Hello,

We supply loading equipment to lathe builders, who fit it to their own robots. For one of these robots we need a double pneumatic parallel gripper on a rotary unit. One gripper takes out the finished part, the head turns half round, and the other loads the blank, so the machine opens only once. We expect to sell 200 a year. It should be a middle-priced product: builders compare prices, but a stopped lathe costs them more.

The parts are round, 25 mm where they are held, and weigh up to 1.8 kg in each gripper. Each jaw should travel 8 mm and press with 250 N at 6 bar. The half turn should take 0.8 s, with 22 Nm at 6 bar, because parts are pressed into the chuck through the rotary unit. Each end of the turn must be adjustable by 2 degrees either way. Without parts, the head has to turn inside a 360 mm circle, and the whole unit may weigh 9 kg.

The robot has filtered air at 4.5 to 8 bar, and its valves dump the air at an emergency stop. Parts must not drop then. Oily coolant and chips are everywhere, and the grippers make several million strokes.

Some connections are fixed. The robot's bracket has four M8 screws in one line, in pairs 70 and 100 mm apart, with 12 mm centring rings. Air comes through two G1/8 fittings for the turn and four 4 mm hoses for the grippers. Our customers' fingers use two M5 screws 16 mm apart with 8 mm centring sleeves. The control needs six 24 V signals on M8 plugs: each gripper open, the unloading gripper shut, a part in the loading gripper, and both ends of the turn.

Please send us a proposal.

Regards

# The design

**What the head has to hold**

The fingers will grip about 150 mm from the swing axis, so 22 Nm means a push of about 150 N into the chuck. That push runs along the part's axis, so the grip or a stop behind the part has to pass it on. Otherwise the hardest moment for the grip is the end of a swing. A half turn in 0.8 s averages 3.9 rad/s; I allow twice that at the peak. Stopped over 39 degrees, a part 147.5 mm out is braked at about 6.6 m/s². A 1.8 kg part then pulls with 12 N on top of its 17.7 N weight, or 30 N along its axis. After an emergency stop, the grip has to hold without the robot's air supply.

With a half turn, the grippers stand back to back. The head is then nearly balanced and the waiting part points away from the chuck.

**Turning it in a thin body**

One piston with a rack would need 1,508 N on a 16 mm pitch radius to give 24 Nm. At 6 bar that is a 57 mm bore, which is more than the whole 54 mm depth of the body I want. A vane drive is short, but has corners to seal. I choose two 40 mm pistons on opposite sides of one pinion. Each gives 0.6 × 1,257 = 754 N, so the pair gives 2 × 754 × 0.016 = 24 Nm. While they turn the head, their pushes on the pinion form a pure couple, which spares the bearings.

The pinion has module 2 and 16 teeth, and each piston travels π × 16 = 50.3 mm. Two sealed 25 × 47 × 12 ball bearings carry it, 43 mm apart. A 150 N push at the grippers acts 52.5 mm ahead of the front bearing and loads it with 150 × 95.5 / 43 = 333 N. A stop holds only one piston, so at 8 bar 2 × 1,005 N cross the shaft there: with braking, about 1.2 kN a bearing, against a static rating of about 6.5 kN. The shaft is this thick because of what runs through it: four air passages and a 9 mm bore for sensor leads.

At 8 bar the pistons push with 2,011 N together. Over 11 mm that is 22 J, and I estimate 5 J more from the loaded head. A 60 J hydraulic absorber takes this at each end. It sits in an M27 × 1.5 sleeve, which is also the fixed stop; one turn of the sleeve shifts the end by 5.4 degrees. If a sleeve is set too far out, a pad on the other piston meets the end cover 4.2 degrees past the range.

**Air and signals across the turning joint**

Four loose gripper hoses would swing through half a turn among chips. Instead, a fixed distributor surrounds the pinion's rear end, and five O-rings separate four air grooves. The hoses that swing are short and stay on the turning head.

Slip rings for four leads would be one more thing to wear and to seal. I let the leads twist. Laid straight at mid swing, they turn 90 degrees each way over about 0.28 m, or 320 degrees a metre, and I order leads rated for 360. Each ends in its own M8 plug with screw terminals, so one can be replaced alone. Two more sensors on the housing see a cam on the output flange, 1.2 mm away.

**Grippers that shut without air**

Two opposed pistons, one for each jaw, would need a gear to keep them together and a spring each. One piston with a double wedge moves both jaws equally. At 37.5 degrees, 10.7 mm of piston gives 10.7 × tan 37.5° = 8.21 mm a jaw.

A spring presses the piston toward closed with 188 N, rising to 321 N when open. This settles the bore. At 4.5 bar a 30 mm piston gives 318 N and couldn't open the jaws fully; 35 mm gives 433 N. When closing at 6 bar, air adds 498 N on the stem side, so each jaw gets (498 + 188) / (2 × 0.767) = 447 N before friction.

At 250 N the finger tilts its jaw with 250 × 53 mm = 13 Nm. The jaws are therefore case-hardened 16MnCr5, ground, in a greased T-slot of hard-anodised 7075. The wedge is hardened too. One cutter finishes the slot's floor, roofs and flanks in one set-up, which keeps the jaw's play between 0.03 and 0.13 mm.

The spring housings stand 21.5 mm behind the gripper bases. On a plain block of the same length they would push the fingers' swing circle from 322 to 365 mm, past the limit. I sink them into notches in the adapter, which becomes an H.

The fingers are 42CrMo4 with nickel plating. One has a notch and the other a flat, so a 25 mm bar finds its place and the jaws still have 1.3 mm each to close.

Pushed into the chuck with 150 N, a plain bar would slip in these fingers at about 85 N. On the loading gripper a steel angle therefore stands behind it, screwed to the part sensor's bracket. Its slots let it stop bars that end 76 to 92 mm behind the grip. The push tips the bracket with about 9.5 Nm and pulls each of its two M5 screws with about 1.2 kN, which their preload of about 6 kN covers. For a flanged part the angle comes off.

**Making 200 a year**

Castings would still need every bore, seat and thread machined, and 200 a year won't repay the tooling. The housing, covers and adapter are milled from 6061 bar and anodised. The pistons, pinion, flange and distributor are turned first. This asks for straight drilled air ducts with plugged mouths, and for bearing seats that can be bored from the outer faces.

**Putting it together**

The rack pistons go in first, bare head leading; each takes its second seal at the far end, so no seal crosses the pinion's opening. The pinion slides into mesh along its axis, then come bearings, flange, covers, stops and distributor. The adapter takes four M6 screws, and each gripper four M4, so a worn gripper comes off without opening the rotary unit. To change the rack seals, the flange is drawn off and the pinion pushed out backward.

**Check against the brief**

The model that follows doesn't yet have the grippers' check valves, the longer piston stroke or the toothed fingers named here. The valves and the stroke hold up its release, and the teeth its use for pressing plain bars that end outside the stop's range.

- Payload of 1.8 kg: to be tested. If the jaws give 250 N, the flat and the notch's two flanks hold about 85 N at a friction of 0.15, against 30 N.
- 250 N a jaw: to be tested. It allows 44% loss in wedge, guide and seals, and I expect nearly that much; if it is more, the piston has to grow.
- 8 mm a jaw: not yet shown. Clearance at the hooks can take 0.13 mm, so a stroke of 10.5 mm would leave only 7.93. The spring housing's depth and the piston's thickness are each held within 0.05 mm, which keeps the 10.7 mm stroke within 0.1 either way: 10.6 × 0.767 − 0.13 = 8.00 mm. The added stroke lies in the spring housing's depth, so the open spring is no shorter for it. Its stress swings 10.7 / 10.5, or 2%, wider, and the fatigue safety stays near 1.2. The tolerances of the hooks and the wedge's slope come on top, so the stroke has to grow again before release.
- Parts held without air: missed in a hard stop. The spring gives 209 / (2 × 0.767) = 136 N a jaw; with half of that lost to friction, it holds about 23 N, only 1.3 times the 17.7 N at rest. A hard stop at that moment needs 30 N, and the part would slip. Each gripper needs a piloted check valve with a hand vent at its closing port: 4.5 bar trapped there adds 373 N to the spring's 209, which holds 23 × 582 / 209 = 64 N. Where the valves and their pilot hoses fit on the turning head has to be worked out, and how long that air stays has to be tested.
- 22 Nm: to be tested. The absorber's 30 N spring takes 0.5 of the 24.1 Nm; if friction takes over 1.6, the bores have to grow. The fingers alone can't pass the full 150 N push on to a plain bar, which slips at about 85 N; the stop does it for bars that end 76 to 92 mm behind the grip. For plain bars that end elsewhere the pressing is missed. They need toothed fingers, which the model doesn't have: the teeth have to be worked out, and tested to pass on 150 N.
- Half turn in 0.8 s: to be tested with the throttles.
- Adjustment of 2 degrees: met, with 3 either way, which take 0.84 of the pad's 1.17 mm.
- Swing circle: met, 322 of 360 mm over the finger corners. The stop for plain bars, set farthest back, needs 2 × √(149² + 98²) = 357 mm.
- Mass: met as drawn, about 8.35 of 9 kg; the check valves have to fit in the rest.
- Air from 4.5 to 8 bar: opening at 4.5 bar leaves 112 N over the spring; seal friction is to be tested.
- Bracket, air, finger and plug connections: met, with four M8 at 70 and 100 mm and 12 mm seats, two G1/8 ports, four 4 mm fittings, M5 at 16 mm with 8 mm sleeves, and six M8 plugs.
- Six signals: to be tested. On a 25 mm bar the unloading jaws stand 3.5 mm apart in front of a 5 mm sensor, so the "shut" signal may be weak; the sensor then has to move sideways, over one jaw. The part sensor is set for a flanged part and has to slide up to 17 mm forward for a plain bar.
- Several million strokes: to be tested. The spring wire reaches 896 MPa in shear when open, and I estimate a fatigue safety of only 1.2. Shot peening, presetting and a minimum wire strength are part of the order.
- Coolant and chips: to be tested.
- Price: not costed; to be done before we quote.

Two more points are open. The rotary unit has no brake, so the robot needs a double check valve to trap its air and a soft-start valve for the first swing; we have to ask you whether it has them. And the head is stopped through the pinion's teeth, because the stops act on the pistons. The teeth's strength has to be worked out for 1,005 N from the other piston and about 455 N from braking.

design.py (build123d, millimetres) builds the pieces and their assembly, and ends with product, the parts list, where each made piece names the folder of its shop programs. Its other words: bodies: what moves as one, the first standing still; joins: how the copies of a body hold; joints: a tree, each at 0 in the pose drawn; flexible: thin and springy; stops: copies that meet at the end of a range; loops: pins that close a linkage; couples: gears, screws, belts and cables; followers: pushed along until they touch; springs: their two ends; cables: drawn only; order: each copy with the way it comes from, and how far; show: about six seconds of the product at work; stands: false if it is held, hung or bolted down; mounted: what a wall, door or bench holds; along: threaded on before the wire is fixed; part_of: the larger machine; in_place: wound, tied or threaded where it sits; yearly: how many are made in a year; spec: the ratings, loads, sizes and flows of such a product; drives: what moves each axis; tools: tool points with their payload; tolerances: datums, sizes and fits that matter, by piece. Part 1 of 3:

FILE: design.py
"""Dual gripper head: a size 40 pneumatic swivel unit that carries two size 80 parallel grippers with closing springs."""
from dataclasses import dataclass
from math import acos, cos, degrees, pi, radians, sin, tan

from build123d import *


BOTH = (1, -1)
EAST, WEST, NORTH, SOUTH, UP, DOWN = (1, 0, 0), (-1, 0, 0), (0, 1, 0), (0, -1, 0), (0, 0, 1), (0, 0, -1)
COARSE = {3: 0.5, 4: 0.7, 5: 0.8, 6: 1.0, 8: 1.25}
G18_D, G18_PITCH = 9.728, 0.907  # ISO 228 G1/8
REAM_STOCK, REAM_RUNOUT = 0.2, 0.6
DOWEL_FIT = 0.02  # a dowel's seat is reamed this much under size, the hole that slips over it this much over
EDGE = 0.3  # lead-in of small seats
LEAD = 0.5  # lead-in of bearing seats, spigots and shaft ends


@dataclass(frozen=True)
class Holes:
    """Like holes: their mouths, the way into the piece, and their sizes."""
    at: list
    way: tuple
    d: float
    depth: float
    through: bool = False
    reamed: bool = False
    thread: float = 0
    pitch: float = 0
    tap: float = 0
    seat: tuple = ()  # counterbore: diameter, depth
    sink: float = 0  # 90 degree countersink or lead-in: diameter
    pointed: bool = False  # the drill's 140 degree point lies open in another passage


def tapped(at, way, thread, tap, depth=None, pitch=None, **more):
    """Tapped holes; without a drilled depth they go through."""
    pitch = pitch or COARSE[thread]
    return Holes(at, way, round(thread - pitch, 1), depth or tap, through=not depth, thread=thread, pitch=pitch, tap=tap, **more)


def polar(radius, angle):
    return radius * cos(radians(angle)), radius * sin(radians(angle))


def corners(x, y):
    return [(x, y), (-x, y), (-x, -y), (x, -y)]


def at_z(points, z):
    return [(x, y, z) for x, y in points]


def at_y(points, y):
    return [(x, y, z) for x, z in points]


# ---- Swivel unit. x across, y from the housing's front face backward, z along the cylinders from the swivel axis.
SWING = 180
BODY_W, BODY_T, BODY_L = 106, 54, 166
FRONT_BEVEL, BACK_BEVEL = 3, 9
BODY_SIDE = [(BODY_W / 2 - FRONT_BEVEL, 0), (BODY_W / 2, FRONT_BEVEL), (BODY_W / 2, BODY_T - BACK_BEVEL), (BODY_W / 2 - BACK_BEVEL, BODY_T)]
BODY_SECTION = BODY_SIDE + [(-x, y) for x, y in reversed(BODY_SIDE)]
COLLAR_D, COLLAR_H = 56, 4
BORE_D, BORE_X, BORE_Y, BORE_LEAD = 40, 28, 23.5, 0.6
BORES = [(s * BORE_X, BORE_Y) for s in BOTH]
CHANNEL_D, CHANNEL_X, CHANNEL_Y, CHANNEL_SEAT_D = 7, 41, 48, 10  # long air channels, with an O-ring's seat at each end
CHANNELS = [(s * CHANNEL_X, CHANNEL_Y) for s in BOTH]
SCREW_X, SCREW_FRONT, SCREW_BACK, SCREW_MID_X, SCREW_MID_BACK = 48, 4.5, 42.5, 5.5, 49
COVER_SCREWS = [(s * SCREW_X, y) for y in (SCREW_FRONT, SCREW_BACK) for s in BOTH] + [(SCREW_MID_X, SCREW_FRONT), (-SCREW_MID_X, SCREW_MID_BACK)]
STOP_COVER_SCREWS = COVER_SCREWS[:-1] + [(0, BORE_Y)]  # the last one stands between the stops
RATING_W, RATING_H, RATING_R, RATING_T, RATING_Z = 58, 28, 2, 0.3, 61

MODULE, TEETH, SHIFT, PRESSURE_ANGLE, BACKLASH, FACE_W = 2, 16, 0.3, 20, 0.06, 24
PITCH_R = MODULE * TEETH / 2
TIP_R, ROOT_R = PITCH_R + MODULE * (1 + SHIFT), PITCH_R - MODULE * (1.25 - SHIFT)
RACK_TRAVEL = PITCH_R * radians(SWING)
SHAFT_D, BEARING_D, BEARING_W, INNER_RING_D = 25, 47, 12, 32  # ball bearing 6005
FRONT_SHOULDER = BEARING_W - COLLAR_H
REAR_SHOULDER = 2 * BORE_Y - FRONT_SHOULDER
REAR_BEARING_END = REAR_SHOULDER + BEARING_W
# The outer rings slide in H7 seats and the inner rings are tight on k5 journals. The rear bearing locates the pinion and the front one floats
BEARING_SEAT_D, JOURNAL_D, BEARING_FLOAT = BEARING_D + 0.01, SHAFT_D + 0.01, 0.3
GEAR_ROOM_D = 40

HUB_D, HUB_END, HUB_FLAT = 56, 100, 22
FOOT_D, FOOT_T = 75, 6
FOOT_SCREWS = corners(*polar(33, 25))

COVER_Z, RING_SEAT = BODY_L / 2, 1.15  # the covers seat on metal; depth of the seats for their 1.5 O-rings
COVER_TAPS = [tapped(at_z(screws, s * COVER_Z), (0, 0, -s), 5, 13.5, 16) for s, screws in zip(BOTH, (COVER_SCREWS, STOP_COVER_SCREWS))]
CHANNEL_HOLES = [Holes(at_z(CHANNELS, s * COVER_Z), (0, 0, -s), CHANNEL_D, COVER_Z, seat=(CHANNEL_SEAT_D, RING_SEAT)) for s in BOTH]
HOST_TAPS = tapped([(0, BODY_T, s * span / 2) for span in (100, 70) for s in BOTH], SOUTH, 8, 20, 24, seat=(12, 4))  # host face: four M8 with 12 H7 centring seats
FOOT_TAPS = tapped(at_y(FOOT_SCREWS, BODY_T), SOUTH, 4, 7.2, 8.5)
SWITCH_D, SWITCH_L, SWITCH_GAP = 4, 45, 1.2  # an end switch lies half sunk in each side and faces the cam
HOLDER_W, HOLDER_L, HOLDER_T, HOLDER_R, HOLDER_GAP, HOLDER_Y, HOLDER_PITCH = 14, 26, 4, 2, 0.2, 36.5, 16
HOLDER_TAPS = [tapped([(s * BODY_W / 2, HOLDER_Y, t * HOLDER_PITCH / 2) for t in BOTH], (-s, 0, 0), 3, 5.2, 6.3) for s in BOTH]
HOLDER_HOLES = Holes([(0, t * HOLDER_PITCH / 2, HOLDER_T) for t in BOTH], DOWN, 3.4, HOLDER_T - HOLDER_GAP, through=True, sink=6.72)

COVER_GROOVE_D, COVER_GROOVE_W = 42, 2.4  # an O-ring's groove round each bore
LINK_D = 3.3  # holes from the covers' sealing faces and from the ports into the drilled ducts
END_COVER_T, RECESS_R, RECESS_DEPTH = 10, 5, 5
BLEED_TAPS = tapped([(s * 16, BORE_Y, END_COVER_T) for s in BOTH], DOWN, 4, END_COVER_T)
END_COVER_HOLES = Holes(at_z(COVER_SCREWS, 0), UP, 5.5, END_COVER_T, through=True)
END_DUCT_X, END_DUCT_Z, END_LINKS_Y = 40, END_COVER_T / 2, (46.5, 34)  # each duct joins a channel to the bore beside it
END_DUCTS = tapped([(s * END_DUCT_X, BODY_T, END_DUCT_Z) for s in BOTH], SOUTH, 4, 5.5, BODY_T - END_LINKS_Y[1] + 2)
END_LINKS = Holes([(s * END_DUCT_X, y, 0) for s in BOTH for y in END_LINKS_Y], UP, LINK_D, END_DUCT_Z, pointed=True)
STOP_COVER_T = 26
STOP_COVER_HOLES = Holes(at_z(STOP_COVER_SCREWS, 0), DOWN, 5.5, STOP_COVER_T, through=True)
MIDDLE_RECESS = Holes(at_z(STOP_COVER_SCREWS[-1:], -STOP_COVER_T), UP, 2 * RECESS_R, RECESS_DEPTH)
# Two slanted ducts cross at different depths; each joins a port, the channel on its side and the far bore
DUCT_ANGLE, DUCT_LEVELS, DUCT_LINK, DUCT_MOUTH, DUCT_SPAN, DUCT_SPOT = 14, (-5.5, -12), (39.5, 47.6), 6.8, 56, (7, 5)
PORT_X, PORT_Y, PORT_LINK = 9, 44, (10, 42)


def on_duct(side, run, z):
    """The point of a slanted duct that lies this far past its channel."""
    dx, dy = polar(run, DUCT_ANGLE)
    return side * (DUCT_LINK[0] - dx), DUCT_LINK[1] - dy, z


DUCT_WAYS = [(*polar(1, 270 - s * (90 - DUCT_ANGLE)), 0) for s in BOTH]
STOP_DUCTS = [tapped([on_duct(s, -DUCT_MOUTH, z)], way, 6, 5.1, DUCT_MOUTH + DUCT_SPAN - 0.5, 0.75, pointed=True) for s, z, way in zip(BOTH, DUCT_LEVELS, DUCT_WAYS)]
DUCT_SPOTS = [Holes([on_duct(s, -DUCT_MOUTH - DUCT_SPOT[1], z)], way, *DUCT_SPOT) for s, z, way in zip(BOTH, DUCT_LEVELS, DUCT_WAYS)]
STOP_LINKS = [Holes([on_duct(s, run, 0) for run in (0, DUCT_SPAN)], DOWN, LINK_D, -z, pointed=True) for s, z in zip(BOTH, DUCT_LEVELS)]
PORT_TAPS = tapped([(s * PORT_X, PORT_Y, -STOP_COVER_T) for s in BOTH], UP, G18_D, 8.5, 10.5, G18_PITCH)  # drive ports G1/8
PORT_LINKS = [Holes([(s * PORT_LINK[0], PORT_LINK[1], -STOP_COVER_T)], UP, LINK_D, STOP_COVER_T + z, pointed=True) for s, z in zip(BOTH, DUCT_LEVELS)]

STOP_THREAD, STOP_PITCH, STOP_BORE_D, STOP_L, STOP_FLATS, STOP_FLATS_L, STOP_NUT = 27, 1.5, 24, 54, 19, 6, (36, 6)  # stop sleeves M27 x 1.5
STOP_TAPS = tapped(at_z(BORES, -STOP_COVER_T), UP, STOP_THREAD, 13, 15.5, STOP_PITCH)
STOP_BORES = Holes(at_z(BORES, -STOP_COVER_T), UP, STOP_BORE_D, STOP_COVER_T, through=True, reamed=True)
STOP_GROOVE = (-6, 2, 26.3)  # grooves: start, width, diameter at the floor; this one lies in the cover, so that its ring passes no thread
STOP_R, STOP_LEAD = STOP_BORE_D / 2 - 0.04, 1.6  # the sleeve enters its ring by a 20 degree cone
STOP_PROFILE = [(STOP_R - STOP_LEAD * tan(radians(20)), 0), (STOP_R, -STOP_LEAD), (STOP_R, -16), (STOP_THREAD / 2, -17.5), (STOP_THREAD / 2, -37), (STOP_R, -38.5),
                (STOP_R, LEAD - STOP_L), (STOP_R - LEAD, -STOP_L)]
# Each absorber's plain tail seats on its sleeve's floor. At 8 bar it takes 2011 N over 11 of its 12 stroke, and 5 J from the loaded head: 27 J
ABSORBER_D, ABSORBER_IN, ABSORBER_OUT, ABSORBER_STROKE, ABSORBER_ROD_D, ABSORBER_FLATS, ABSORBER_TAIL = 20, 46, 18, 12, 6, 17, 6
ABSORBER_TAP = tapped([(0, 0, 0)], DOWN, ABSORBER_D, ABSORBER_IN - ABSORBER_TAIL + 2.5, ABSORBER_IN, STOP_PITCH)

RACK_L, HEAD_L, HEAD_D, WAIST_D, RACK_GAPS = 112, 12, 39.6, 31, 11
RACK_DATUM = BORE_X - PITCH_R - SHIFT * MODULE
RACK_HALF = [(WAIST_D / 2, RACK_L / 2 - HEAD_L), (HEAD_D / 2, RACK_L / 2 - HEAD_L), (HEAD_D / 2, RACK_L / 2 - LEAD), (HEAD_D / 2 - LEAD, RACK_L / 2)]
RACK_SEAL_GROOVE, GUIDE_GROOVE = (RACK_L / 2 - 4.8, 3.2, 35.7), (RACK_L / 2 - 10.5, 4, 37)
RACK_FLAT_L = RACK_L - 2 * HEAD_L - 2
RACK_PAD_D, RACK_PAD_H = 19, 0.7  # if a stop sleeve is set too far out, this pad on the other piston meets the end cover before the teeth run out
RACK_POCKET = Holes([(0, 0, -RACK_L / 2)], UP, ABSORBER_D + 1, ABSORBER_OUT + 1)
STOP_Z = -(RACK_L + RACK_TRAVEL) / 2

FLANGE_D, FLANGE_FACE, FLANGE_T = 55, -11, 6
PINION_FRONT, PINION_REAR, NOSE_D, FLANGE_SEAT_D, LAND_D, SHOULDER_D, CABLE_BORE_D = -15, 84.5, 24.9, 24.98, 24.9, 28, 9
CLIP_T, CLIP_GROOVE_W, CLIP_GROOVE_D = 1.2, 1.3, 23.9  # circlip DIN 471 25 x 1.2
CLIP_GROOVES = [(FLANGE_FACE - CLIP_GROOVE_W, CLIP_GROOVE_W, CLIP_GROOVE_D), (REAR_BEARING_END, CLIP_GROOVE_W, CLIP_GROOVE_D)]
LAND_START = REAR_BEARING_END + 3
KEY_W, KEY_L, KEY_FLOOR, KEY_ROOF = 6, 7, 9, 15.3  # parallel key DIN 6885 6 x 6
FIRST_SEAL, SEAL_PITCH = 55.3, 5.6  # rotary air feed-through
ROTARY_SEALS = [FIRST_SEAL + k * SEAL_PITCH for k in range(5)]
AIR_RINGS = [y + SEAL_PITCH / 2 for y in ROTARY_SEALS[:-1]]
PASSAGE_XY = 6
PASSAGES = [(s * PASSAGE_XY, t * PASSAGE_XY) for t in BOTH for s in BOTH]
PASSAGE_DEPTH = (PINION_REAR - PINION_FRONT) / 2
PASSAGE_TAPS = tapped(at_z(PASSAGES, PINION_REAR), DOWN, 5, 5.3, PASSAGE_DEPTH)
PASSAGE_HOLES = Holes(at_z(PASSAGES, PINION_FRONT), UP, PASSAGE_TAPS.d, PASSAGE_DEPTH)
PASSAGE_FEEDS = [Holes([(*(v / PASSAGE_XY * LAND_D / 2 * cos(pi / 4) for v in (x, y)), z)], (-x, -y, 0), 2.8, 4, sink=3.6) for (x, y), z in zip(PASSAGES, AIR_RINGS)]
CABLE_BORE = Holes([(0, 0, PINION_REAR)], DOWN, CABLE_BORE_D, PINION_REAR - PINION_FRONT, through=True, sink=CABLE_BORE_D + 2 * LEAD)
CABLE_MOUTH = Holes([(0, 0, PINION_FRONT)], UP, CABLE_BORE_D, 1, sink=CABLE_BORE_D + 2 * EDGE)

FLANGE_PCD = 43  # output flange: four M6, a 25 pilot and a 5 dowel
FLANGE_SCREWS = corners(*polar(FLANGE_PCD / 2, 30))
FLANGE_BACK = FLANGE_FACE + FLANGE_T
FLANGE_BORE_D = FLANGE_SEAT_D - 0.05  # it slips over the nose, where its key clocks it, before the seat grips
FLANGE_PROFILE = [(FLANGE_D / 2 - EDGE, FLANGE_FACE), (FLANGE_D / 2, FLANGE_FACE + EDGE), (FLANGE_D / 2, FLANGE_BACK - EDGE), (FLANGE_D / 2 - EDGE, FLANGE_BACK), (15, FLANGE_BACK), (15, -COLLAR_H)]
FLANGE_GROOVE = (FLANGE_FACE + 2.4, 2, 52.6)
FLANGE_TAPS = tapped(at_z(FLANGE_SCREWS, FLANGE_FACE), UP, 6, FLANGE_T)
FLANGE_DOWEL = Holes([(FLANGE_PCD / 2, 0, FLANGE_FACE)], UP, 5 - DOWEL_FIT, FLANGE_T, through=True, reamed=True)
CAM_W, CAM_T, CAM_SCREW_R, CAM_REACH, CAM_FLAG_L, CAM_FLAG_H, CAM_PLAY = 9, 2.8, 22, 57, 5.5, 7, 0.1
CAM_TAP = tapped([(-CAM_SCREW_R, 0, FLANGE_FACE + CAM_T)], UP, 3, FLANGE_T - CAM_T)
CAM_HOLE = Holes([(-CAM_SCREW_R, 0, 0)], UP, 3.4, CAM_T, through=True, sink=6.72)

SPIGOT_R = BEARING_D / 2 - 0.02
HUB_PROFILE = [(SPIGOT_R - LEAD, REAR_BEARING_END), (SPIGOT_R, REAR_BEARING_END + LEAD), (SPIGOT_R, BODY_T), (FOOT_D / 2, BODY_T),
               (FOOT_D / 2, BODY_T + FOOT_T), (HUB_D / 2, BODY_T + FOOT_T), (HUB_D / 2, HUB_END - LEAD), (HUB_D / 2 - LEAD, HUB_END)]
HUB_BORE_D, HUB_MOUTH_D = 25.1, 16
HUB_BORE = [(21, REAR_BEARING_END), (21, REAR_BEARING_END + 1.8), (HUB_BORE_D / 2 + EDGE, REAR_BEARING_END + 1.8), (HUB_BORE_D / 2, REAR_BEARING_END + 1.8 + EDGE),
            (HUB_BORE_D / 2, PINION_REAR + 2), (HUB_MOUTH_D / 2, PINION_REAR + 2), (HUB_MOUTH_D / 2, HUB_END - 1), (HUB_MOUTH_D / 2 + 1, HUB_END)]
HUB_GROOVES = [(y - 1, 2, 27.55) for y in ROTARY_SEALS] + [(y - 1, 2, 29) for y in AIR_RINGS]
FOOT_HOLES = Holes(at_z(FOOT_SCREWS, BODY_T + FOOT_T), DOWN, 4.5, FOOT_T, through=True)
# The four M5 gripper ports lie on the hub's side, so that their hoses leave the host's screws and bracket free
PORT_FLAT, PORT_FLAT_W, PORT_STAGGER = 26, 19, 4.5
HUB_PORTS = tapped([(-PORT_FLAT, -PORT_STAGGER * (-1) ** k, z) for k, z in enumerate(AIR_RINGS)], EAST, 5, 6.5, 9)
HUB_FEEDS = Holes(HUB_PORTS.at, EAST, 2.5, 13.5)
PLATE_T, PLATE_R, PLATE_Y, PLATE_ARM, PLATE_X, PLATE_SPAN, PLATE_BEVEL = 3.42, 4, 78, 24, (-19, 32, 80), (56, 112), 14
PLATE_TAPS = tapped([(s * 12, HUB_FLAT, PLATE_Y) for s in BOTH], SOUTH, 4, 7.7, 9)
PLATE_OUTLINE = [(PLATE_X[0], PLATE_Y - PLATE_ARM / 2), (PLATE_X[1], PLATE_Y - PLATE_ARM / 2), (PLATE_X[1], PLATE_SPAN[0]), (PLATE_X[2], PLATE_SPAN[0]),
                 (PLATE_X[2], PLATE_SPAN[1] - PLATE_BEVEL), (PLATE_X[2] - PLATE_BEVEL, PLATE_SPAN[1]), (PLATE_X[1], PLATE_SPAN[1]),
                 (PLATE_X[1], PLATE_Y + PLATE_ARM / 2), (PLATE_X[0], PLATE_Y + PLATE_ARM / 2)]
PLUG_THREAD, PLUG_THREAD_L, PLUG_H, PLUG_GRID, PLUG_PITCH = 8, 14, 22, (56, 65), 15  # one M8 x 1 panel plug for each sensor
PLUGS_AT = [(PLUG_GRID[0] + i * PLUG_PITCH, PLUG_GRID[1] + j * PLUG_PITCH) for j in (0, 1) for i in (-1, 0, 1)]
GLAND_THREAD, GLAND_THREAD_L, GLAND_H, GLAND_AT = 16, 9, 22, (51, 100)  # M16 x 1.5
PLATE_HOLES = [(PLUGS_AT, PLUG_THREAD + 0.3), ([GLAND_AT], GLAND_THREAD + 0.3), ([(x, z) for x, _, z in PLATE_TAPS.at], FOOT_HOLES.d)]

# ---- Gripper. x along the jaws' travel, y across, z from the base toward the fingers; drawn closed.
BASE_L, GUIDE_L, GRIP_W, GRIP_H, WING_Z = 63, 80, 42, 46.5, 22
WING_W, TOP_BEVEL_H, TOP_BEVEL_ANGLE = 35, 5.5, 30
WING_SIDE = [(BASE_L / 2, -GRIP_W / 2), (GUIDE_L / 2, -WING_W / 2), (GUIDE_L / 2, WING_W / 2), (BASE_L / 2, GRIP_W / 2)]
WING_OUTLINE = WING_SIDE + [(-x, -y) for x, y in WING_SIDE]
CUP_L, CUP_TOP, CUP_BOTTOM, CUP_PLAY = 44, 4.5, -21.5, 0.25  # the spring housing
SLOT_FLOOR, SLOT_ROOF, SLOT_W, NECK_W = 26, 34, 22, 17  # T-slot guide
GUIDE_Z = (SLOT_FLOOR + SLOT_ROOF) / 2
GUIDE_FACES = [(0, SLOT_FLOOR), *[(s * (SLOT_W + NECK_W) / 4, SLOT_ROOF) for s in BOTH], *[(s * SLOT_W / 2, GUIDE_Z) for s in BOTH]]  # the middles of its floor, roofs and flanks
WELL_L, WELL_W, WELL_R, WELL_FLOOR = 42, 15, 3.5, 19  # room for the wedge
CYLINDER_D, STEM_D, PISTON_STROKE, PISTON_T, WEDGE_ANGLE = 35, 13, 10.7, 12.5, 37.5  # the spring housing's depth and the piston's thickness are each held within 0.05
WEDGE_SLOPE = tan(radians(WEDGE_ANGLE))
JAW_STROKE = PISTON_STROKE * WEDGE_SLOPE
PISTON_TOP = CUP_TOP - PISTON_STROKE
CUP_FLOOR = PISTON_TOP - PISTON_T
CHAMBER_D, CHAMBER_ROOF, BOSS_D, BOSS_Z = 30.5, 17.5, 20, 11.5
STEM_GROOVE = (14.5, 2, 15.5)
SPRING_D, SPRING_WIRE, SPRING_COILS, SPRING_FREE, SPRING_SEAT = 28.5, 3, 4, 49.5, CUP_FLOOR + 1.8
SPRING_FITTED = CHAMBER_ROOF - SPRING_SEAT
LID_L, LID_W, LID_R, LID_T, LID_Z = 24, 34, 1.5, 2.66, GRIP_H - 1
LID_SCREWS = corners(7, 12.2)
LID_HOLES = Holes(at_z(LID_SCREWS, LID_T), DOWN, 3.4, LID_T, through=True, sink=6.72)
LID_TAPS = tapped(at_z(LID_SCREWS, LID_Z), DOWN, 3, 6.5, 8)
MOUNT_X, MOUNT_Y, MOUNT_SEAT = 26, 16, 12.3  # gripper base: four fixings on 52 x 32
MOUNT_HOLES = Holes(at_z(corners(MOUNT_X, MOUNT_Y), 0), UP, 4.3, MOUNT_SEAT + 1)
MOUNT_WELLS = Holes(at_z(corners(MOUNT_X, MOUNT_Y), GRIP_H), DOWN, 7.5, GRIP_H - MOUNT_SEAT)
BASE_DOWELS = Holes([(s * 27, s * 6, 0) for s in BOTH], UP, 3 + DOWEL_FIT, 5.5, reamed=True, sink=3.6)
SIDE_Z = 19.5
SIDE_HOLES = Holes([(s * MOUNT_X, GRIP_W / 2, SIDE_Z) for s in BOTH], SOUTH, 5.3, GRIP_W, through=True, seat=(9, 9.5))
AIR_X, AIR_Z = 20, 9.5  # ports M5 on both faces: +x closes, -x opens
AIR_PORTS = [tapped([(s * AIR_X, t * GRIP_W / 2, AIR_Z) for s in BOTH], (0, -t, 0), 5, 6.8, GRIP_W / 2) for t in BOTH]
CLOSING_FEED = tapped([(BASE_L / 2, 0, AIR_Z)], WEST, 3, 4, (BASE_L - CHAMBER_D) / 2 + 1)
TRANSFER_AT = (-18.4, 11.2)  # carries the opening air down past the piston
TRANSFER_UPPER = Holes([(*TRANSFER_AT, CUP_TOP)], UP, 2.4, AIR_Z - CUP_TOP + 0.5)
TRANSFER_LOWER = Holes([(*TRANSFER_AT, CUP_TOP)], DOWN, 2.4, CUP_TOP - CUP_FLOOR, pointed=True, seat=(4, 0.8))
OPENING_FEED = tapped([(-CUP_L / 2, TRANSFER_AT[1], CUP_FLOOR)], EAST, 3, 4, CUP_L / 2, pointed=True)
BODY_SEAL_SEAT = (37.6, 0.8)
AIR_ROOM_D, AIR_ROOM_DEPTH = 28, 1.4  # sunk in the floor, so that air gets under a seated piston
GREASE_TAP = tapped([(0, GRIP_W / 2, 33.5)], SOUTH, 5, 6.8, (GRIP_W - NECK_W) / 2 + 1)
PROBE_TAP = tapped([(0, -GRIP_W / 2, 38)], NORTH, 5, (GRIP_W - NECK_W) / 2, pitch=0.5)  # for a sensor of closed jaws
WING_HOLES = Holes([(s * 34, GRIP_W / 2, 25.3) for s in BOTH], SOUTH, 4.5, 8)
BADGE_L, BADGE_W, BADGE_Z, BADGE_DEPTH = 24, 10, 23, 0.4  # the oval recess between the side holes
CUP_SCREWS, CUP_SLOT_W, CUP_SCREW_SEAT = corners(14.5, 17.5), 7.8, -7.2
CUP_TAPS = tapped(at_z(CUP_SCREWS, CUP_TOP), UP, 4, 9.5, 11.5)
CUP_HOLES = Holes(at_z(CUP_SCREWS, CUP_TOP), DOWN, 4.3, CUP_TOP - CUP_SCREW_SEAT + 1)
CUP_PIN_D, CUP_PIN_L, CUP_PIN_X, CUP_PIN_Y = 2.5, 8, 16.4, 13  # two dowels ISO 2338 stand in opposite corners, beside the screws and short of the air ports
CUP_PINS = [(s * CUP_PIN_X, s * CUP_PIN_Y) for s in BOTH]
CUP_PIN_SEATS = Holes(at_z(CUP_PINS, CUP_TOP), DOWN, CUP_PIN_D - DOWEL_FIT, 5.5, reamed=True)
CUP_PIN_HOLES = Holes(at_z(CUP_PINS, CUP_TOP), UP, CUP_PIN_D + DOWEL_FIT, 2.8, reamed=True, sink=CUP_PIN_D + 2 * EDGE)

WEDGE_BOTTOM, WEDGE_TOP, WEDGE_L, WEDGE_W, WEB_W = WELL_FLOOR + 0.5, 34.3, 39, 11, 6
CORE_FLANK, HOOK_INNER, HOOK_OUTER = 0.8, 4.9, 8.4  # the wedge's flanks, square to the slope from the middle of its top
HOOK_R = 2  # rounds the hooks' leading edges
HOOK_PLAY, SIDE_PLAY, GUIDE_PLAY, STEM_PLAY = 0.05, 0.2, 0.04, 0.025  # a side
GUIDE_BAND = 0.02  # plus or minus, on the floor, roof and flanks of the T-slot, which one cutter finishes in one set-up
STEM_END = PISTON_TOP - 2
STEM_TAP = tapped([(0, 0, STEM_END)], UP, 5, 10.5, 13)
PISTON_R, PISTON_SCREW_SEAT = CYLINDER_D / 2 - 0.1, (10, 6.5)
PISTON_PROFILE = [(16, CUP_FLOOR), (16, CUP_FLOOR + 1), (PISTON_R - LEAD, CUP_FLOOR + 1), (PISTON_R, CUP_FLOOR + 1 + LEAD), (PISTON_R, PISTON_TOP - EDGE), (PISTON_R - EDGE, PISTON_TOP)]
PISTON_GROOVE = (PISTON_TOP - 6.5, 2.65, 31.6)
PISTON_WELL = (18, SPRING_D + 0.8)  # the spring's seat: inner and outer diameter
PISTON_HOLE = Holes([(0, 0, CUP_FLOOR)], UP, 5.3, PISTON_T, through=True, seat=PISTON_SCREW_SEAT)

JAW_FACE, JAW_INNER, JAW_STEP = 48.5, 0.5, (LID_L / 2 + 0.5, LID_Z - 0.3)
FINGER_SCREWS_X, SLEEVE_D, SLEEVE_SEAT = (18, 34), 8, 2.5  # jaw face: two M5, 16 apart, with 8 H7 centring seats
JAW_TAPS = tapped([(x, 0, JAW_FACE) for x in FINGER_SCREWS_X], DOWN, 5, 11, 13.5, seat=(SLEEVE_D, SLEEVE_SEAT))
SLEEVE_L, SLEEVE_BORE = 2 * SLEEVE_SEAT - 0.2, 5.3
FINGER_T, FINGER_L, FINGER_ROOT, FINGER_SEAT = 25, 47.5, 12.5, 7
NOTCHED_OUTLINE = [(6, 0), (GUIDE_L / 2, 0), (GUIDE_L / 2, FINGER_ROOT), (19, FINGER_L - 0.5), (10.5, FINGER_L - 0.5), (6, 45), (11.5, 38, 7), (11.5, 31, 7), (6, 23.5)]
TAPERED_OUTLINE = [(11.5, 0), (GUIDE_L / 2, 0), (GUIDE_L / 2, FINGER_ROOT), (21, FINGER_L), (12.3, FINGER_L), (11.5, 35)]
FINGER_HOLES = Holes([(x, 0, 0) for x in FINGER_SCREWS_X], UP, 5.5, FINGER_SEAT + 1, seat=(SLEEVE_D, SLEEVE_SEAT))
FINGER_WELLS = Holes([(x, 0, FINGER_L) for x in FINGER_SCREWS_X], DOWN, 9.5, FINGER_L - FINGER_SEAT)
FINGER_SLOTS = list(zip(FINGER_SCREWS_X, (38, 11.5)))  # open each well to the finger's back down to this height

# ---- Sensors and their holders, in the gripper's coordinates.
SENSOR_D, SENSOR_TIP = 6.5, SLOT_FLOOR - 1
SHORT_SENSOR_L, LONG_SENSOR_L, PART_SENSOR_L, PART_SENSOR_TIP = 27, 40, 53, 50.5
# The part sensor is set for a flanged workpiece; for a plain bar it slides up to 17 forward in its clamp.
PROBE_L, PROBE_TIP = 25, NECK_W / 2 + 0.4
CLAMP_W, CLAMP_L, CLAMP_HALF, CLAMP_GAP, CLAMP_Z = 36, 21, 13, 0.2, 0.4
CLAMP_SCREWS = [(s * 9, 12.5) for s in BOTH]
CLAMP_TAPS = tapped([(BASE_L / 2, y, z) for y, z in CLAMP_SCREWS], WEST, 4, 7.2, 8.5)
SADDLE_HOLES = Holes([(-CLAMP_GAP, y, z) for y, z in CLAMP_SCREWS], WEST, 4.5, CLAMP_HALF - CLAMP_GAP, through=True, seat=(8, 6.8))
CAP_HOLES = Holes([(CLAMP_HALF, y, z) for y, z in CLAMP_SCREWS], WEST, 4.5, CLAMP_HALF - CLAMP_GAP, through=True, seat=(8, 2))
SENSOR_X = BASE_L / 2 + CLAMP_HALF
BRACKET_W, BRACKET_T, BRACKET_H, BRACKET_CROWN, BRACKET_SLOPE, BRACKET_EYE = 61, 10, 51, 12.5, 41, 43
BRACKET_CHAMFER = 0.8
BRACKET_EAVES = BRACKET_H - (BRACKET_W - BRACKET_CROWN) / 2 * tan(radians(BRACKET_SLOPE))
BRACKET_SIDE = [(BRACKET_W / 2, 0), (BRACKET_W / 2, BRACKET_EAVES), (BRACKET_CROWN / 2, BRACKET_H)]
BRACKET_OUTLINE = BRACKET_SIDE + [(-x, y) for x, y in reversed(BRACKET_SIDE)]
BRACKET_BORE = Holes([(0, BRACKET_EYE, BRACKET_T / 2)], DOWN, SENSOR_D + 0.02, BRACKET_T, through=True, reamed=True, sink=7.2)
BRACKET_CLAMP = tapped([(0, BRACKET_H, 0)], SOUTH, 3, 6, BRACKET_H - BRACKET_EYE)
BRACKET_TAPS = tapped([(s * MOUNT_X, 0, 0) for s in BOTH], NORTH, 5, 9.5, 12)
# An angle on the bracket's front stops plain bars that end 76 to 92 behind the grip; it is drawn in the middle of its slots
BAR_STOP_W, BAR_STOP_T, BAR_STOP_H, BAR_STOP_Y, BAR_STOP_SLIDE = 38, 6, 60, (12, 63), 16  # BAR_STOP_Y: the foot's end and the face for the bar
BAR_STOP_SCREWS = [(s * 12, 28) for s in BOTH]
BAR_STOP_TAPS = tapped(at_z(BAR_STOP_SCREWS, -BRACKET_T / 2), UP, 5, BRACKET_T)
BAR_STOP_SLOTS = [(BAR_STOP_SCREWS, 5.5), ([(0, BRACKET_EYE)], SENSOR_D + 1)]
TAG_L, TAG_W, TAG_R, TAG_T, TAG_PITCH, TAG_HOLE_D, STUD_D = 28, 6, 0.5, 0.61, 22, 2.3, 2
TAG_FACE = Plane(origin=(-(BRACKET_W + BRACKET_CROWN) / 4, (BRACKET_H + BRACKET_EAVES) / 2, 0), x_dir=(*polar(1, BRACKET_SLOPE), 0), z_dir=(*polar(1, BRACKET_SLOPE + 90), 0))
STUD_HOLES = Holes([tuple(TAG_FACE.from_local_coords((s * TAG_PITCH / 2, 0, 0))) for s in BOTH], tuple(-TAG_FACE.z_dir), STUD_D, 4.5)
TIE_W, TIE_T, BODY_TIE_Z, WING_TIE_Z, WING_TIE_RISE = 4.2, 1.2, 17, 23.6, 5.5

# ---- Adapter, about the middle of its block, with the swivel's axes.
SEAT_X, ADAPTER_BOSS_L = 64.5, 8
ADAPTER_BACK = BASE_L / 2 + ADAPTER_BOSS_L
ADAPTER_Y = FLANGE_FACE - ADAPTER_BACK
NOTCH_W, NOTCH_X = CUP_L + 1, SEAT_X + CUP_BOTTOM - 0.5
PILOT_GAP = 0.3  # the adapter seats on the flange alone, and its face seals bridge this gap to the pinion's end
PILOT_D, PILOT_DEPTH, CLIP_ROOM = NOSE_D + 0.02, FLANGE_FACE - PINION_FRONT + PILOT_GAP, (33.5, 1.6)
BUSH_D, BUSH_L = 11, 8  # a rubber bush grips the leads in the adapter's mouth
BANJO_XY = 7
ADAPTER_FEEDS = Holes(at_y(PASSAGES, ADAPTER_BACK - PILOT_DEPTH), SOUTH, 3.3, 30, seat=(7, RING_SEAT - PILOT_GAP))
ADAPTER_PORTS = tapped(at_y(corners(BANJO_XY, BANJO_XY), -BASE_L / 2), NORTH, 5, 6, 41, pointed=True)
ADAPTER_CABLE_BORE = Holes([(0, -BASE_L / 2, 0)], NORTH, CABLE_BORE_D, BASE_L / 2 + ADAPTER_BACK - PILOT_DEPTH, through=True, seat=(BUSH_D, BUSH_L))
ADAPTER_HOLES = Holes(at_y(FLANGE_SCREWS, -BASE_L / 2), NORTH, 6.6, BASE_L / 2 + ADAPTER_BACK, through=True, seat=(11, 27))
ADAPTER_DOWEL = Holes([(FLANGE_PCD / 2, ADAPTER_BACK, 0)], SOUTH, 5 + DOWEL_FIT, 6.5, reamed=True, sink=5.6)
SEAT_TAPS = [tapped([(s * SEAT_X, y, z) for y, z in corners(MOUNT_X, MOUNT_Y)], (-s, 0, 0), 4, 9, 11) for s in BOTH]
SEAT_DOWELS = [Holes([(s * SEAT_X, -x, -s * y) for x, y, _ in BASE_DOWELS.at], (-s, 0, 0), 3 - DOWEL_FIT, 5, reamed=True) for s in BOTH]
BANJO_H, BANJO_D, BANJO_REACH, BANJO_STOP, HOSE_D, HOSE_BORE = 12, 10, 14, 7, 6, 4


def drill(*tables):
    """Cuts tables of holes into the part that is being built."""
    for h in tables:
        with Locations(*[Plane(origin=p, z_dir=-Vector(h.way)) for p in h.at]):
            steps = [(h.d, h.depth), (h.thread, h.tap), h.seat or (0, 0)]
            if h.reamed and not h.through:
                steps.append((round(h.d - REAM_STOCK, 1), h.depth + REAM_RUNOUT))
            for d, depth in steps:
                if d:
                    Cylinder(d / 2, depth, align=(Align.CENTER, Align.CENTER, Align.MAX), mode=Mode.SUBTRACT)
            if h.pointed:
                with Locations(Pos(0, 0, -h.depth) * Rot(180, 0, 0)):
                    Cone(h.d / 2, 0, h.d / 2 * tan(radians(20)), align=(Align.CENTER, Align.CENTER, Align.MIN), mode=Mode.SUBTRACT)
            if h.sink:
                Cone(h.d / 2, h.sink / 2, (h.sink - h.d) / 2, align=(Align.CENTER, Align.CENTER, Align.MAX), mode=Mode.SUBTRACT)


def outline(points, plane=Plane.XY):
    """A closed sketch through these corners; a third number rounds its corner."""
    with BuildSketch(plane) as sketch:
        with BuildLine():
            Polyline(*[p[:2] for p in points], close=True)
        make_face()
        for x, y, radius in (p for p in points if len(p) > 2):
            fillet(sketch.vertices().sort_by_distance((x, y))[0], radius)
    return sketch.sketch


def turned(profile, bore=()):
    """The half section of a turned piece, from its outside and its bore as (radius, z) in the same sense."""
    return outline([*profile, *reversed(bore or [(0, profile[0][1]), (0, profile[-1][1])])], Plane.XZ)


def round_step(d, z0, z1, mode=Mode.ADD, plane=Plane.XY):
    """Adds or cuts a cylinder on the plane's axis."""
    with Locations(plane.offset((z0 + z1) / 2)):
        Cylinder(d / 2, abs(z1 - z0), mode=mode)


def groove(start, width, floor_d, open_d):
    """Cuts a ring groove about z, from its floor to the diameter at which it is open."""
    revolve(outline([(floor_d / 2, start), (open_d / 2, start), (open_d / 2, start + width), (floor_d / 2, start + width)], Plane.XZ), Axis.Z, mode=Mode.SUBTRACT)


def other_end(start, width, floor_d):
    return -start - width, width, floor_d


def middle(start, width, _):
    return start + width / 2


def cover_grooves(depth):
    """Cuts the O-ring grooves into a cover's sealing face."""
    with BuildSketch() as sketch:
        with Locations(*BORES):
            Circle((COVER_GROOVE_D + COVER_GROOVE_W) / 2)
            Circle((COVER_GROOVE_D - COVER_GROOVE_W) / 2, mode=Mode.SUBTRACT)
    extrude(sketch.sketch, depth, mode=Mode.SUBTRACT)


def recess_sketch(screws, z):
    """The covers' screw recesses: open to the near edge, and at the corners to both."""
    with BuildSketch(Plane.XY.offset(z)) as sketch:
        for x, y in screws:
            out_x = 0 if abs(x) < SCREW_X else 12 * x / SCREW_X
            out_y = 16 if y > BORE_Y else -10
            with Locations((x + out_x / 2, y + out_y / 2)):
                if out_x:
                    RectangleRounded(abs(out_x) + 2 * RECESS_R, abs(out_y) + 2 * RECESS_R, RECESS_R)
                else:
                    SlotCenterToCenter(abs(out_y), 2 * RECESS_R, rotation=90)
    return sketch.sketch


def flank(offset, z):
    """The point at height z on a slanted flank of the wedge."""
    return offset / cos(radians(WEDGE_ANGLE)) + (WEDGE_TOP - z) * WEDGE_SLOPE, z


def slant(inner, outer, y=0):
    """The strip between two slanted flanks, over the whole height of the guide."""
    return outline([flank(inner, WELL_FLOOR), flank(outer, WELL_FLOOR), flank(outer, JAW_FACE), flank(inner, JAW_FACE)], Plane.XZ.offset(-y))


# ---- Made pieces of the swivel unit

def make_swivel_housing():
    with BuildPart() as part:
        extrude(outline(BODY_SECTION), BODY_L / 2, both=True)
        revolve(outline([(0, 0), (COLLAR_D / 2, 0), (COLLAR_D / 2, LEAD - COLLAR_H), (COLLAR_D / 2 - LEAD, -COLLAR_H), (0, -COLLAR_H)]), Axis.Y)
        drill(*[Holes(at_z(BORES, s * BODY_L / 2), (0, 0, -s), BORE_D, BODY_L / 2, sink=BORE_D + 2 * BORE_LEAD) for s in BOTH])
        drill(Holes([(0, -COLLAR_H, 0)], NORTH, BEARING_SEAT_D, BEARING_W + BEARING_FLOAT, sink=BEARING_D + 2 * LEAD),
              Holes([(0, BODY_T, 0)], SOUTH, BEARING_SEAT_D, BODY_T - REAR_SHOULDER, sink=BEARING_D + 2 * LEAD),
              Holes([(0, BODY_T, 0)], SOUTH, GEAR_ROOM_D, BODY_T))
        drill(Holes([(s * BODY_W / 2, 0, 0) for s in BOTH], NORTH, SWITCH_D, BODY_T))
        drill(*CHANNEL_HOLES, *COVER_TAPS, HOST_TAPS, FOOT_TAPS, *HOLDER_TAPS)
    return part.part


def make_end_cover():
    with BuildPart() as part:
        extrude(outline(BODY_SECTION), END_COVER_T)
        extrude(recess_sketch(COVER_SCREWS, END_COVER_T), -RECESS_DEPTH, mode=Mode.SUBTRACT)
        cover_grooves(RING_SEAT)
        drill(END_COVER_HOLES, BLEED_TAPS, END_DUCTS, END_LINKS)
    return part.part


def make_stop_cover():
    start, width, floor_d = STOP_GROOVE
    with BuildPart() as part:
        extrude(outline(BODY_SECTION), -STOP_COVER_T)
        extrude(recess_sketch(STOP_COVER_SCREWS[:-1], -STOP_COVER_T), RECESS_DEPTH, mode=Mode.SUBTRACT)
        cover_grooves(-RING_SEAT)
        drill(STOP_COVER_HOLES, MIDDLE_RECESS, STOP_BORES, STOP_TAPS, Holes(at_z(BORES, start), UP, floor_d, width))
        drill(PORT_TAPS, *DUCT_SPOTS, *STOP_DUCTS, *STOP_LINKS, *PORT_LINKS)
    return part.part


def make_switch_holder():
    """Clamps an end switch in its bed; the switch lies along x."""
    with BuildPart() as part:
        with BuildSketch(Plane.XY.offset(HOLDER_GAP)):
            RectangleRounded(HOLDER_W, HOLDER_L, HOLDER_R)
        extrude(amount=HOLDER_T - HOLDER_GAP)
        round_step(SWITCH_D, -HOLDER_W, HOLDER_W, Mode.SUBTRACT, Plane.YZ)
        drill(HOLDER_HOLES)
    return part.part


def make_rack_piston():
    """Two piston heads with the rack cut in the waist between them; the teeth point to +x."""
    lean = tan(radians(PRESSURE_ANGLE))
    gap = (pi * MODULE / 2 + BACKLASH) / 2
    side = [(RACK_DATUM + rise, gap + rise * lean) for rise in (-1.25 * MODULE, MODULE)]
    with BuildPart() as part:
        revolve(turned([(r, -z) for r, z in reversed(RACK_HALF)] + RACK_HALF), Axis.Z)
        round_step(RACK_PAD_D, RACK_L / 2, RACK_L / 2 + RACK_PAD_H)
        for ring in (RACK_SEAL_GROOVE, GUIDE_GROOVE):
            groove(*ring, BORE_D)
            groove(*other_end(*ring), BORE_D)
        with Locations((RACK_DATUM + MODULE, 0, 0)):
            Box(WAIST_D, WAIST_D, RACK_FLAT_L, align=(Align.MIN, Align.CENTER, Align.CENTER), mode=Mode.SUBTRACT)
        with BuildSketch(Plane.XZ):
            with GridLocations(0, pi * MODULE, 1, RACK_GAPS):
                Polygon(*[(x, -z) for x, z in side], *reversed(side), align=None)
        extrude(amount=WAIST_D / 2, both=True, mode=Mode.SUBTRACT)
        drill(RACK_POCKET)
    return part.part


def pinion_profile(gear_r, stock=0):
    """The pinion shaft from front to rear, with this radius over the teeth and this grinding stock."""
    (nose, flange, seat, land), shoulder = [d / 2 + stock for d in (NOSE_D, FLANGE_SEAT_D, JOURNAL_D, LAND_D)], SHOULDER_D / 2
    return [(nose - LEAD, PINION_FRONT), (nose, PINION_FRONT + LEAD), (nose, FLANGE_FACE), (flange, FLANGE_FACE + EDGE), (flange, -COLLAR_H - EDGE),
            (seat, -COLLAR_H), (seat, FRONT_SHOULDER), (shoulder, FRONT_SHOULDER),
            (shoulder, BORE_Y - FACE_W / 2), (gear_r, BORE_Y - FACE_W / 2), (gear_r, BORE_Y + FACE_W / 2), (shoulder, BORE_Y + FACE_W / 2),
            (shoulder, REAR_SHOULDER), (seat, REAR_SHOULDER), (seat, LAND_START - EDGE), (land, LAND_START), (land, PINION_REAR - 1), (land - LEAD, PINION_REAR)]


def make_pinion():
    """Hollow pinion shaft with four air passages; its z is the swivel's y."""
    base_r = PITCH_R * cos(radians(PRESSURE_ANGLE))
    thickness = MODULE * (pi / 2 + 2 * SHIFT * tan(radians(PRESSURE_ANGLE))) - BACKLASH

    def involute(r):
        angle = acos(min(base_r / r, 1))
        return tan(angle) - angle

    def on_flank(r, side):
        return polar(r, side * degrees(thickness / 2 / PITCH_R + involute(PITCH_R) - involute(r)))

    with BuildSketch() as tooth:
        with BuildLine():
            for side in BOTH:
                Spline(*[on_flank(base_r + (TIP_R - base_r) * (k / 5) ** 1.5, side) for k in range(6)])
                root = polar(ROOT_R, side * 0.96 * 180 / TEETH)
                TangentArc(on_flank(base_r, side), root, tangent=-Vector(on_flank(base_r, side)))
                Line(root, (ROOT_R - 1, 0))
            RadiusArc(on_flank(TIP_R, 1), on_flank(TIP_R, -1), TIP_R)
        make_face()
    with BuildPart() as part:
        revolve(turned(pinion_profile(ROOT_R - 0.05)), Axis.Z)
        with BuildSketch(Plane.XY.offset(BORE_Y)):
            Circle(ROOT_R + 0.01)
            with PolarLocations(0, TEETH):
                add(tooth.sketch)
        extrude(amount=FACE_W / 2, both=True)
        drill(CABLE_BORE, CABLE_MOUTH)
        for ring in CLIP_GROOVES:
            groove(*ring, SHOULDER_D)
        with BuildSketch(Plane.YZ.offset(KEY_FLOOR)):
            SlotCenterPoint((0, PINION_FRONT), (0, FLANGE_FACE + KEY_L), KEY_W)
        extrude(amount=KEY_W, mode=Mode.SUBTRACT)
        drill(PASSAGE_HOLES, PASSAGE_TAPS, *PASSAGE_FEEDS)
    return part.part


def make_output_flange():
    bore = [(FLANGE_BORE_D / 2, FLANGE_FACE), (FLANGE_BORE_D / 2, -COLLAR_H - EDGE), (FLANGE_BORE_D / 2 + EDGE, -COLLAR_H)]
    with BuildPart() as part:
        revolve(turned(FLANGE_PROFILE, bore), Axis.Z)
        groove(*FLANGE_GROOVE, FLANGE_D)
        Box(KEY_ROOF, KEY_W, FLANGE_D, align=(Align.MIN, Align.CENTER, Align.CENTER), mode=Mode.SUBTRACT)
        with BuildSketch(Plane.XY.offset(FLANGE_FACE)):
            SlotCenterPoint((-FLANGE_D / 2, 0), (-CAM_SCREW_R, 0), CAM_W + CAM_PLAY)
        extrude(amount=CAM_T, mode=Mode.SUBTRACT)
        drill(FLANGE_TAPS, FLANGE_DOWEL, CAM_TAP)
    return part.part


def make_switch_cam():
    with BuildPart() as part:
        with BuildSketch():
            with Locations((-CAM_SCREW_R, 0)):
                Circle(CAM_W / 2)
                Rectangle(CAM_REACH - CAM_SCREW_R, CAM_W, align=(Align.MAX, Align.CENTER))
        extrude(amount=CAM_T)
        with Locations((-CAM_REACH, 0, 0)):
            Box(CAM_FLAG_L, CAM_W, CAM_FLAG_H, align=(Align.MIN, Align.CENTER, Align.MIN))
        drill(CAM_HOLE)
    return part.part

def make_distributor():
    with BuildPart() as part:
        revolve(turned(HUB_PROFILE, HUB_BORE), Axis.Z)
        for ring in HUB_GROOVES:
            groove(*ring, LAND_D)
        with Locations(*[(0, s * (HUB_FLAT + HUB_D / 4), BODY_T) for s in BOTH]):
            Box(FOOT_D, HUB_D / 2, HUB_END, align=(Align.CENTER, Align.CENTER, Align.MIN), mode=Mode.SUBTRACT)
        with BuildSketch(Plane.YZ.offset(-PORT_FLAT)):
            SlotCenterPoint((0, BODY_T), (0, AIR_RINGS[-1]), PORT_FLAT_W)
        extrude(amount=-HUB_D / 2, mode=Mode.SUBTRACT)
        drill(FOOT_HOLES, HUB_PORTS, HUB_FEEDS, PLATE_TAPS)
    return part.part


def make_stop_sleeve():
    with BuildPart() as part:
        revolve(turned(STOP_PROFILE), Axis.Z)
        with Locations(*[(0, s * STOP_FLATS, -STOP_L) for s in BOTH]):
            Box(STOP_THREAD, STOP_FLATS, 2 * STOP_FLATS_L, mode=Mode.SUBTRACT)
        drill(ABSORBER_TAP)
    return part.part


def make_plug_plate():
    with BuildPart() as part:
        with BuildSketch() as sketch:
            Polygon(*PLATE_OUTLINE, align=None)
            fillet(sketch.vertices(), PLATE_R)
            for centres, d in PLATE_HOLES:
                with Locations(*centres):
                    Circle(d / 2, mode=Mode.SUBTRACT)
        extrude(amount=PLATE_T)
    return part.part


# ---- Made pieces of the grippers

def make_gripper_housing():
    bevel = TOP_BEVEL_H * tan(radians(TOP_BEVEL_ANGLE))
    with BuildPart() as part:
        extrude(outline(corners(BASE_L / 2, GRIP_W / 2)), WING_Z)
        extrude(outline(WING_OUTLINE, Plane.XY.offset(WING_Z)), GRIP_H - WING_Z)
        for s in BOTH:
            edge = [(s * GRIP_W / 2, GRIP_H - TOP_BEVEL_H), (s * GRIP_W / 2, GRIP_H), (s * (GRIP_W / 2 - bevel), GRIP_H)]
            extrude(outline(edge, Plane.YZ), GUIDE_L / 2, both=True, mode=Mode.SUBTRACT)
        Box(CUP_L + 2 * CUP_PLAY, GRIP_W, 2 * CUP_TOP, mode=Mode.SUBTRACT)
        with BuildSketch(Plane.YZ):
            with Locations((0, SLOT_FLOOR)):
                Rectangle(SLOT_W, SLOT_ROOF - SLOT_FLOOR, align=(Align.CENTER, Align.MIN))
                Rectangle(NECK_W, GRIP_H, align=(Align.CENTER, Align.MIN))
        extrude(amount=GUIDE_L / 2, both=True, mode=Mode.SUBTRACT)
        with Locations((0, 0, GRIP_H)):
            Box(LID_L + 2 * SIDE_PLAY, GRIP_W, 2 * (GRIP_H - LID_Z), mode=Mode.SUBTRACT)
        with BuildSketch(Plane.XY.offset(WELL_FLOOR)):
            RectangleRounded(WELL_L, WELL_W, WELL_R)
        extrude(amount=SLOT_FLOOR - WELL_FLOOR, mode=Mode.SUBTRACT)
        with BuildSketch(Plane.XZ.offset(-GRIP_W / 2)):
            with Locations((0, BADGE_Z)):
                SlotOverall(BADGE_L, BADGE_W)
        extrude(amount=BADGE_DEPTH, mode=Mode.SUBTRACT)
        round_step(CHAMBER_D, CUP_TOP, BOSS_Z, Mode.SUBTRACT)
        groove(BOSS_Z, CHAMBER_ROOF - BOSS_Z, BOSS_D, CHAMBER_D)
        drill(Holes([(0, 0, WELL_FLOOR)], DOWN, STEM_D, WELL_FLOOR - BOSS_Z, sink=STEM_D + 2 * EDGE))
        groove(*STEM_GROOVE, STEM_D - 1)
        drill(MOUNT_HOLES, MOUNT_WELLS, BASE_DOWELS, SIDE_HOLES, CUP_TAPS, CUP_PIN_HOLES, LID_TAPS)
        drill(*AIR_PORTS, CLOSING_FEED, TRANSFER_UPPER, GREASE_TAP, PROBE_TAP, CLAMP_TAPS, WING_HOLES)
    return part.part


def make_spring_housing():
    with BuildPart() as part:
        extrude(outline(corners(CUP_L / 2, GRIP_W / 2), Plane.XY.offset(CUP_BOTTOM)), CUP_TOP - CUP_BOTTOM)
        with BuildSketch(Plane.XY.offset(CUP_BOTTOM)):
            for x, y in CUP_SCREWS:
                SlotCenterPoint((x, 1.5 * y), (x, y), CUP_SLOT_W)
        extrude(amount=CUP_SCREW_SEAT - CUP_BOTTOM, mode=Mode.SUBTRACT)
        drill(Holes([(0, 0, CUP_TOP)], DOWN, CYLINDER_D, CUP_TOP - CUP_FLOOR, seat=BODY_SEAL_SEAT))
        round_step(AIR_ROOM_D, CUP_FLOOR - AIR_ROOM_DEPTH, CUP_FLOOR, Mode.SUBTRACT)
        drill(CUP_HOLES, CUP_PIN_SEATS, TRANSFER_LOWER, OPENING_FEED)
    return part.part


def make_base_jaw():
    floor, (step_x, step_z) = SLOT_FLOOR + GUIDE_PLAY, JAW_STEP
    side = [(JAW_INNER, floor), (GUIDE_L / 2, floor), (GUIDE_L / 2, JAW_FACE), (step_x, JAW_FACE), (step_x, step_z), (JAW_INNER, step_z)]
    with BuildPart() as part:
        extrude(outline(side, Plane.XZ), NECK_W / 2 - SIDE_PLAY, both=True)
        with Locations((JAW_INNER, 0, floor)):
            Box(GUIDE_L / 2 - JAW_INNER, SLOT_W - 2 * GUIDE_PLAY, SLOT_ROOF - GUIDE_PLAY - floor, align=(Align.MIN, Align.CENTER, Align.MIN))
        extrude(slant(-HOOK_OUTER, CORE_FLANK + SIDE_PLAY), SLOT_W / 2, both=True, mode=Mode.SUBTRACT)
        extrude(slant(CORE_FLANK, HOOK_OUTER), WEB_W / 2 + SIDE_PLAY, both=True, mode=Mode.SUBTRACT)
        extrude(slant(HOOK_INNER - HOOK_PLAY, HOOK_OUTER + HOOK_PLAY), WEDGE_W / 2 + SIDE_PLAY, both=True, mode=Mode.SUBTRACT)
        drill(JAW_TAPS)
    return part.part


def wedge_side(stock=0):
    """The right half of the wedge's head, seen along y, with this grinding stock on its flank."""
    top = flank(HOOK_OUTER + stock, WEDGE_TOP)
    return [(WEDGE_L / 2, WEDGE_BOTTOM), (WEDGE_L / 2, WEDGE_TOP - (WEDGE_L / 2 - top[0]) / WEDGE_SLOPE), (*top, HOOK_R)]


def make_wedge():
    stem_r = STEM_D / 2 - STEM_PLAY
    with BuildPart() as part:
        extrude(outline([(0, WEDGE_BOTTOM), *wedge_side(), (0, WEDGE_TOP)], Plane.XZ), WEDGE_W / 2, both=True)
        for s in BOTH:
            extrude(slant(CORE_FLANK, HOOK_INNER, s * WEB_W / 2), WEDGE_W, dir=(0, s, 0), mode=Mode.SUBTRACT)
        mirror(about=Plane.YZ)
        revolve(turned([(stem_r - LEAD, STEM_END), (stem_r, STEM_END + LEAD), (stem_r, WEDGE_BOTTOM)]), Axis.Z)
        drill(STEM_TAP)
    return part.part


def make_gripper_piston():
    with BuildPart() as part:
        revolve(turned(PISTON_PROFILE), Axis.Z)
        groove(*PISTON_GROOVE, CYLINDER_D)
        groove(SPRING_SEAT, PISTON_TOP - SPRING_SEAT, *PISTON_WELL)
        round_step(STEM_D, STEM_END, PISTON_TOP, Mode.SUBTRACT)
        drill(PISTON_HOLE)
    return part.part


def make_closing_spring():
    return make_ring(SPRING_D - 2 * SPRING_WIRE, SPRING_D, SPRING_FITTED)


def make_wedge_cover():
    with BuildPart() as part:
        with BuildSketch():
            RectangleRounded(LID_L, LID_W, LID_R)
        extrude(amount=LID_T)
        drill(LID_HOLES)
    return part.part


def sleeve_profile():
    r = SLEEVE_D / 2 - 0.01
    return [(r - EDGE, 0), (r, EDGE), (r, SLEEVE_L - EDGE), (r - EDGE, SLEEVE_L)]


def make_centring_sleeve():
    with BuildPart() as part:
        revolve(turned(sleeve_profile()), Axis.Z)
        Hole(SLEEVE_BORE / 2)
    return part.part


# ---- Made pieces of the tooling

def make_adapter():
    boss_face = Plane(origin=(0, ADAPTER_BACK, 0), x_dir=EAST, z_dir=SOUTH)
    with BuildPart() as part:
        with BuildSketch():
            Rectangle(2 * SEAT_X, BASE_L)
            with GridLocations(2 * SEAT_X, 0, 2, 1):
                Rectangle(2 * (SEAT_X - NOTCH_X), NOTCH_W, mode=Mode.SUBTRACT)
        extrude(amount=GRIP_W / 2, both=True)
        with BuildSketch(boss_face):
            Circle(FLANGE_D / 2)
            Rectangle(2 * FLANGE_D, GRIP_W, mode=Mode.INTERSECT)
        extrude(amount=ADAPTER_BOSS_L)
        round_step(CLIP_ROOM[0], 0, CLIP_ROOM[1], Mode.SUBTRACT, boss_face)
        drill(Holes([(0, ADAPTER_BACK - CLIP_ROOM[1], 0)], SOUTH, PILOT_D, PILOT_DEPTH - CLIP_ROOM[1], sink=PILOT_D + 2 * EDGE))
        drill(ADAPTER_FEEDS, ADAPTER_PORTS, ADAPTER_CABLE_BORE, ADAPTER_HOLES, ADAPTER_DOWEL, *SEAT_TAPS, *SEAT_DOWELS)
    return part.part


def make_finger(side):
    with BuildPart() as part:
        extrude(outline(side, Plane.XZ), FINGER_T / 2, both=True)
        drill(FINGER_HOLES, FINGER_WELLS)
        with Locations(*[(x, 0, floor) for x, floor in FINGER_SLOTS]):
            Box(FINGER_T, FINGER_WELLS.d, FINGER_L, align=(Align.MIN, Align.CENTER, Align.MIN), mode=Mode.SUBTRACT)
    return part.part


def make_notched_finger():
    return make_finger(NOTCHED_OUTLINE)


def make_tapered_finger():
    return make_finger(TAPERED_OUTLINE)


def make_sensor_bracket():
    with BuildPart() as part:
        extrude(outline(BRACKET_OUTLINE), BRACKET_T / 2, both=True)
        chamfer(part.faces().filter_by(Axis.Z).edges(), BRACKET_CHAMFER)
        drill(BRACKET_BORE, BRACKET_CLAMP, BRACKET_TAPS, BAR_STOP_TAPS, STUD_HOLES)
    return part.part
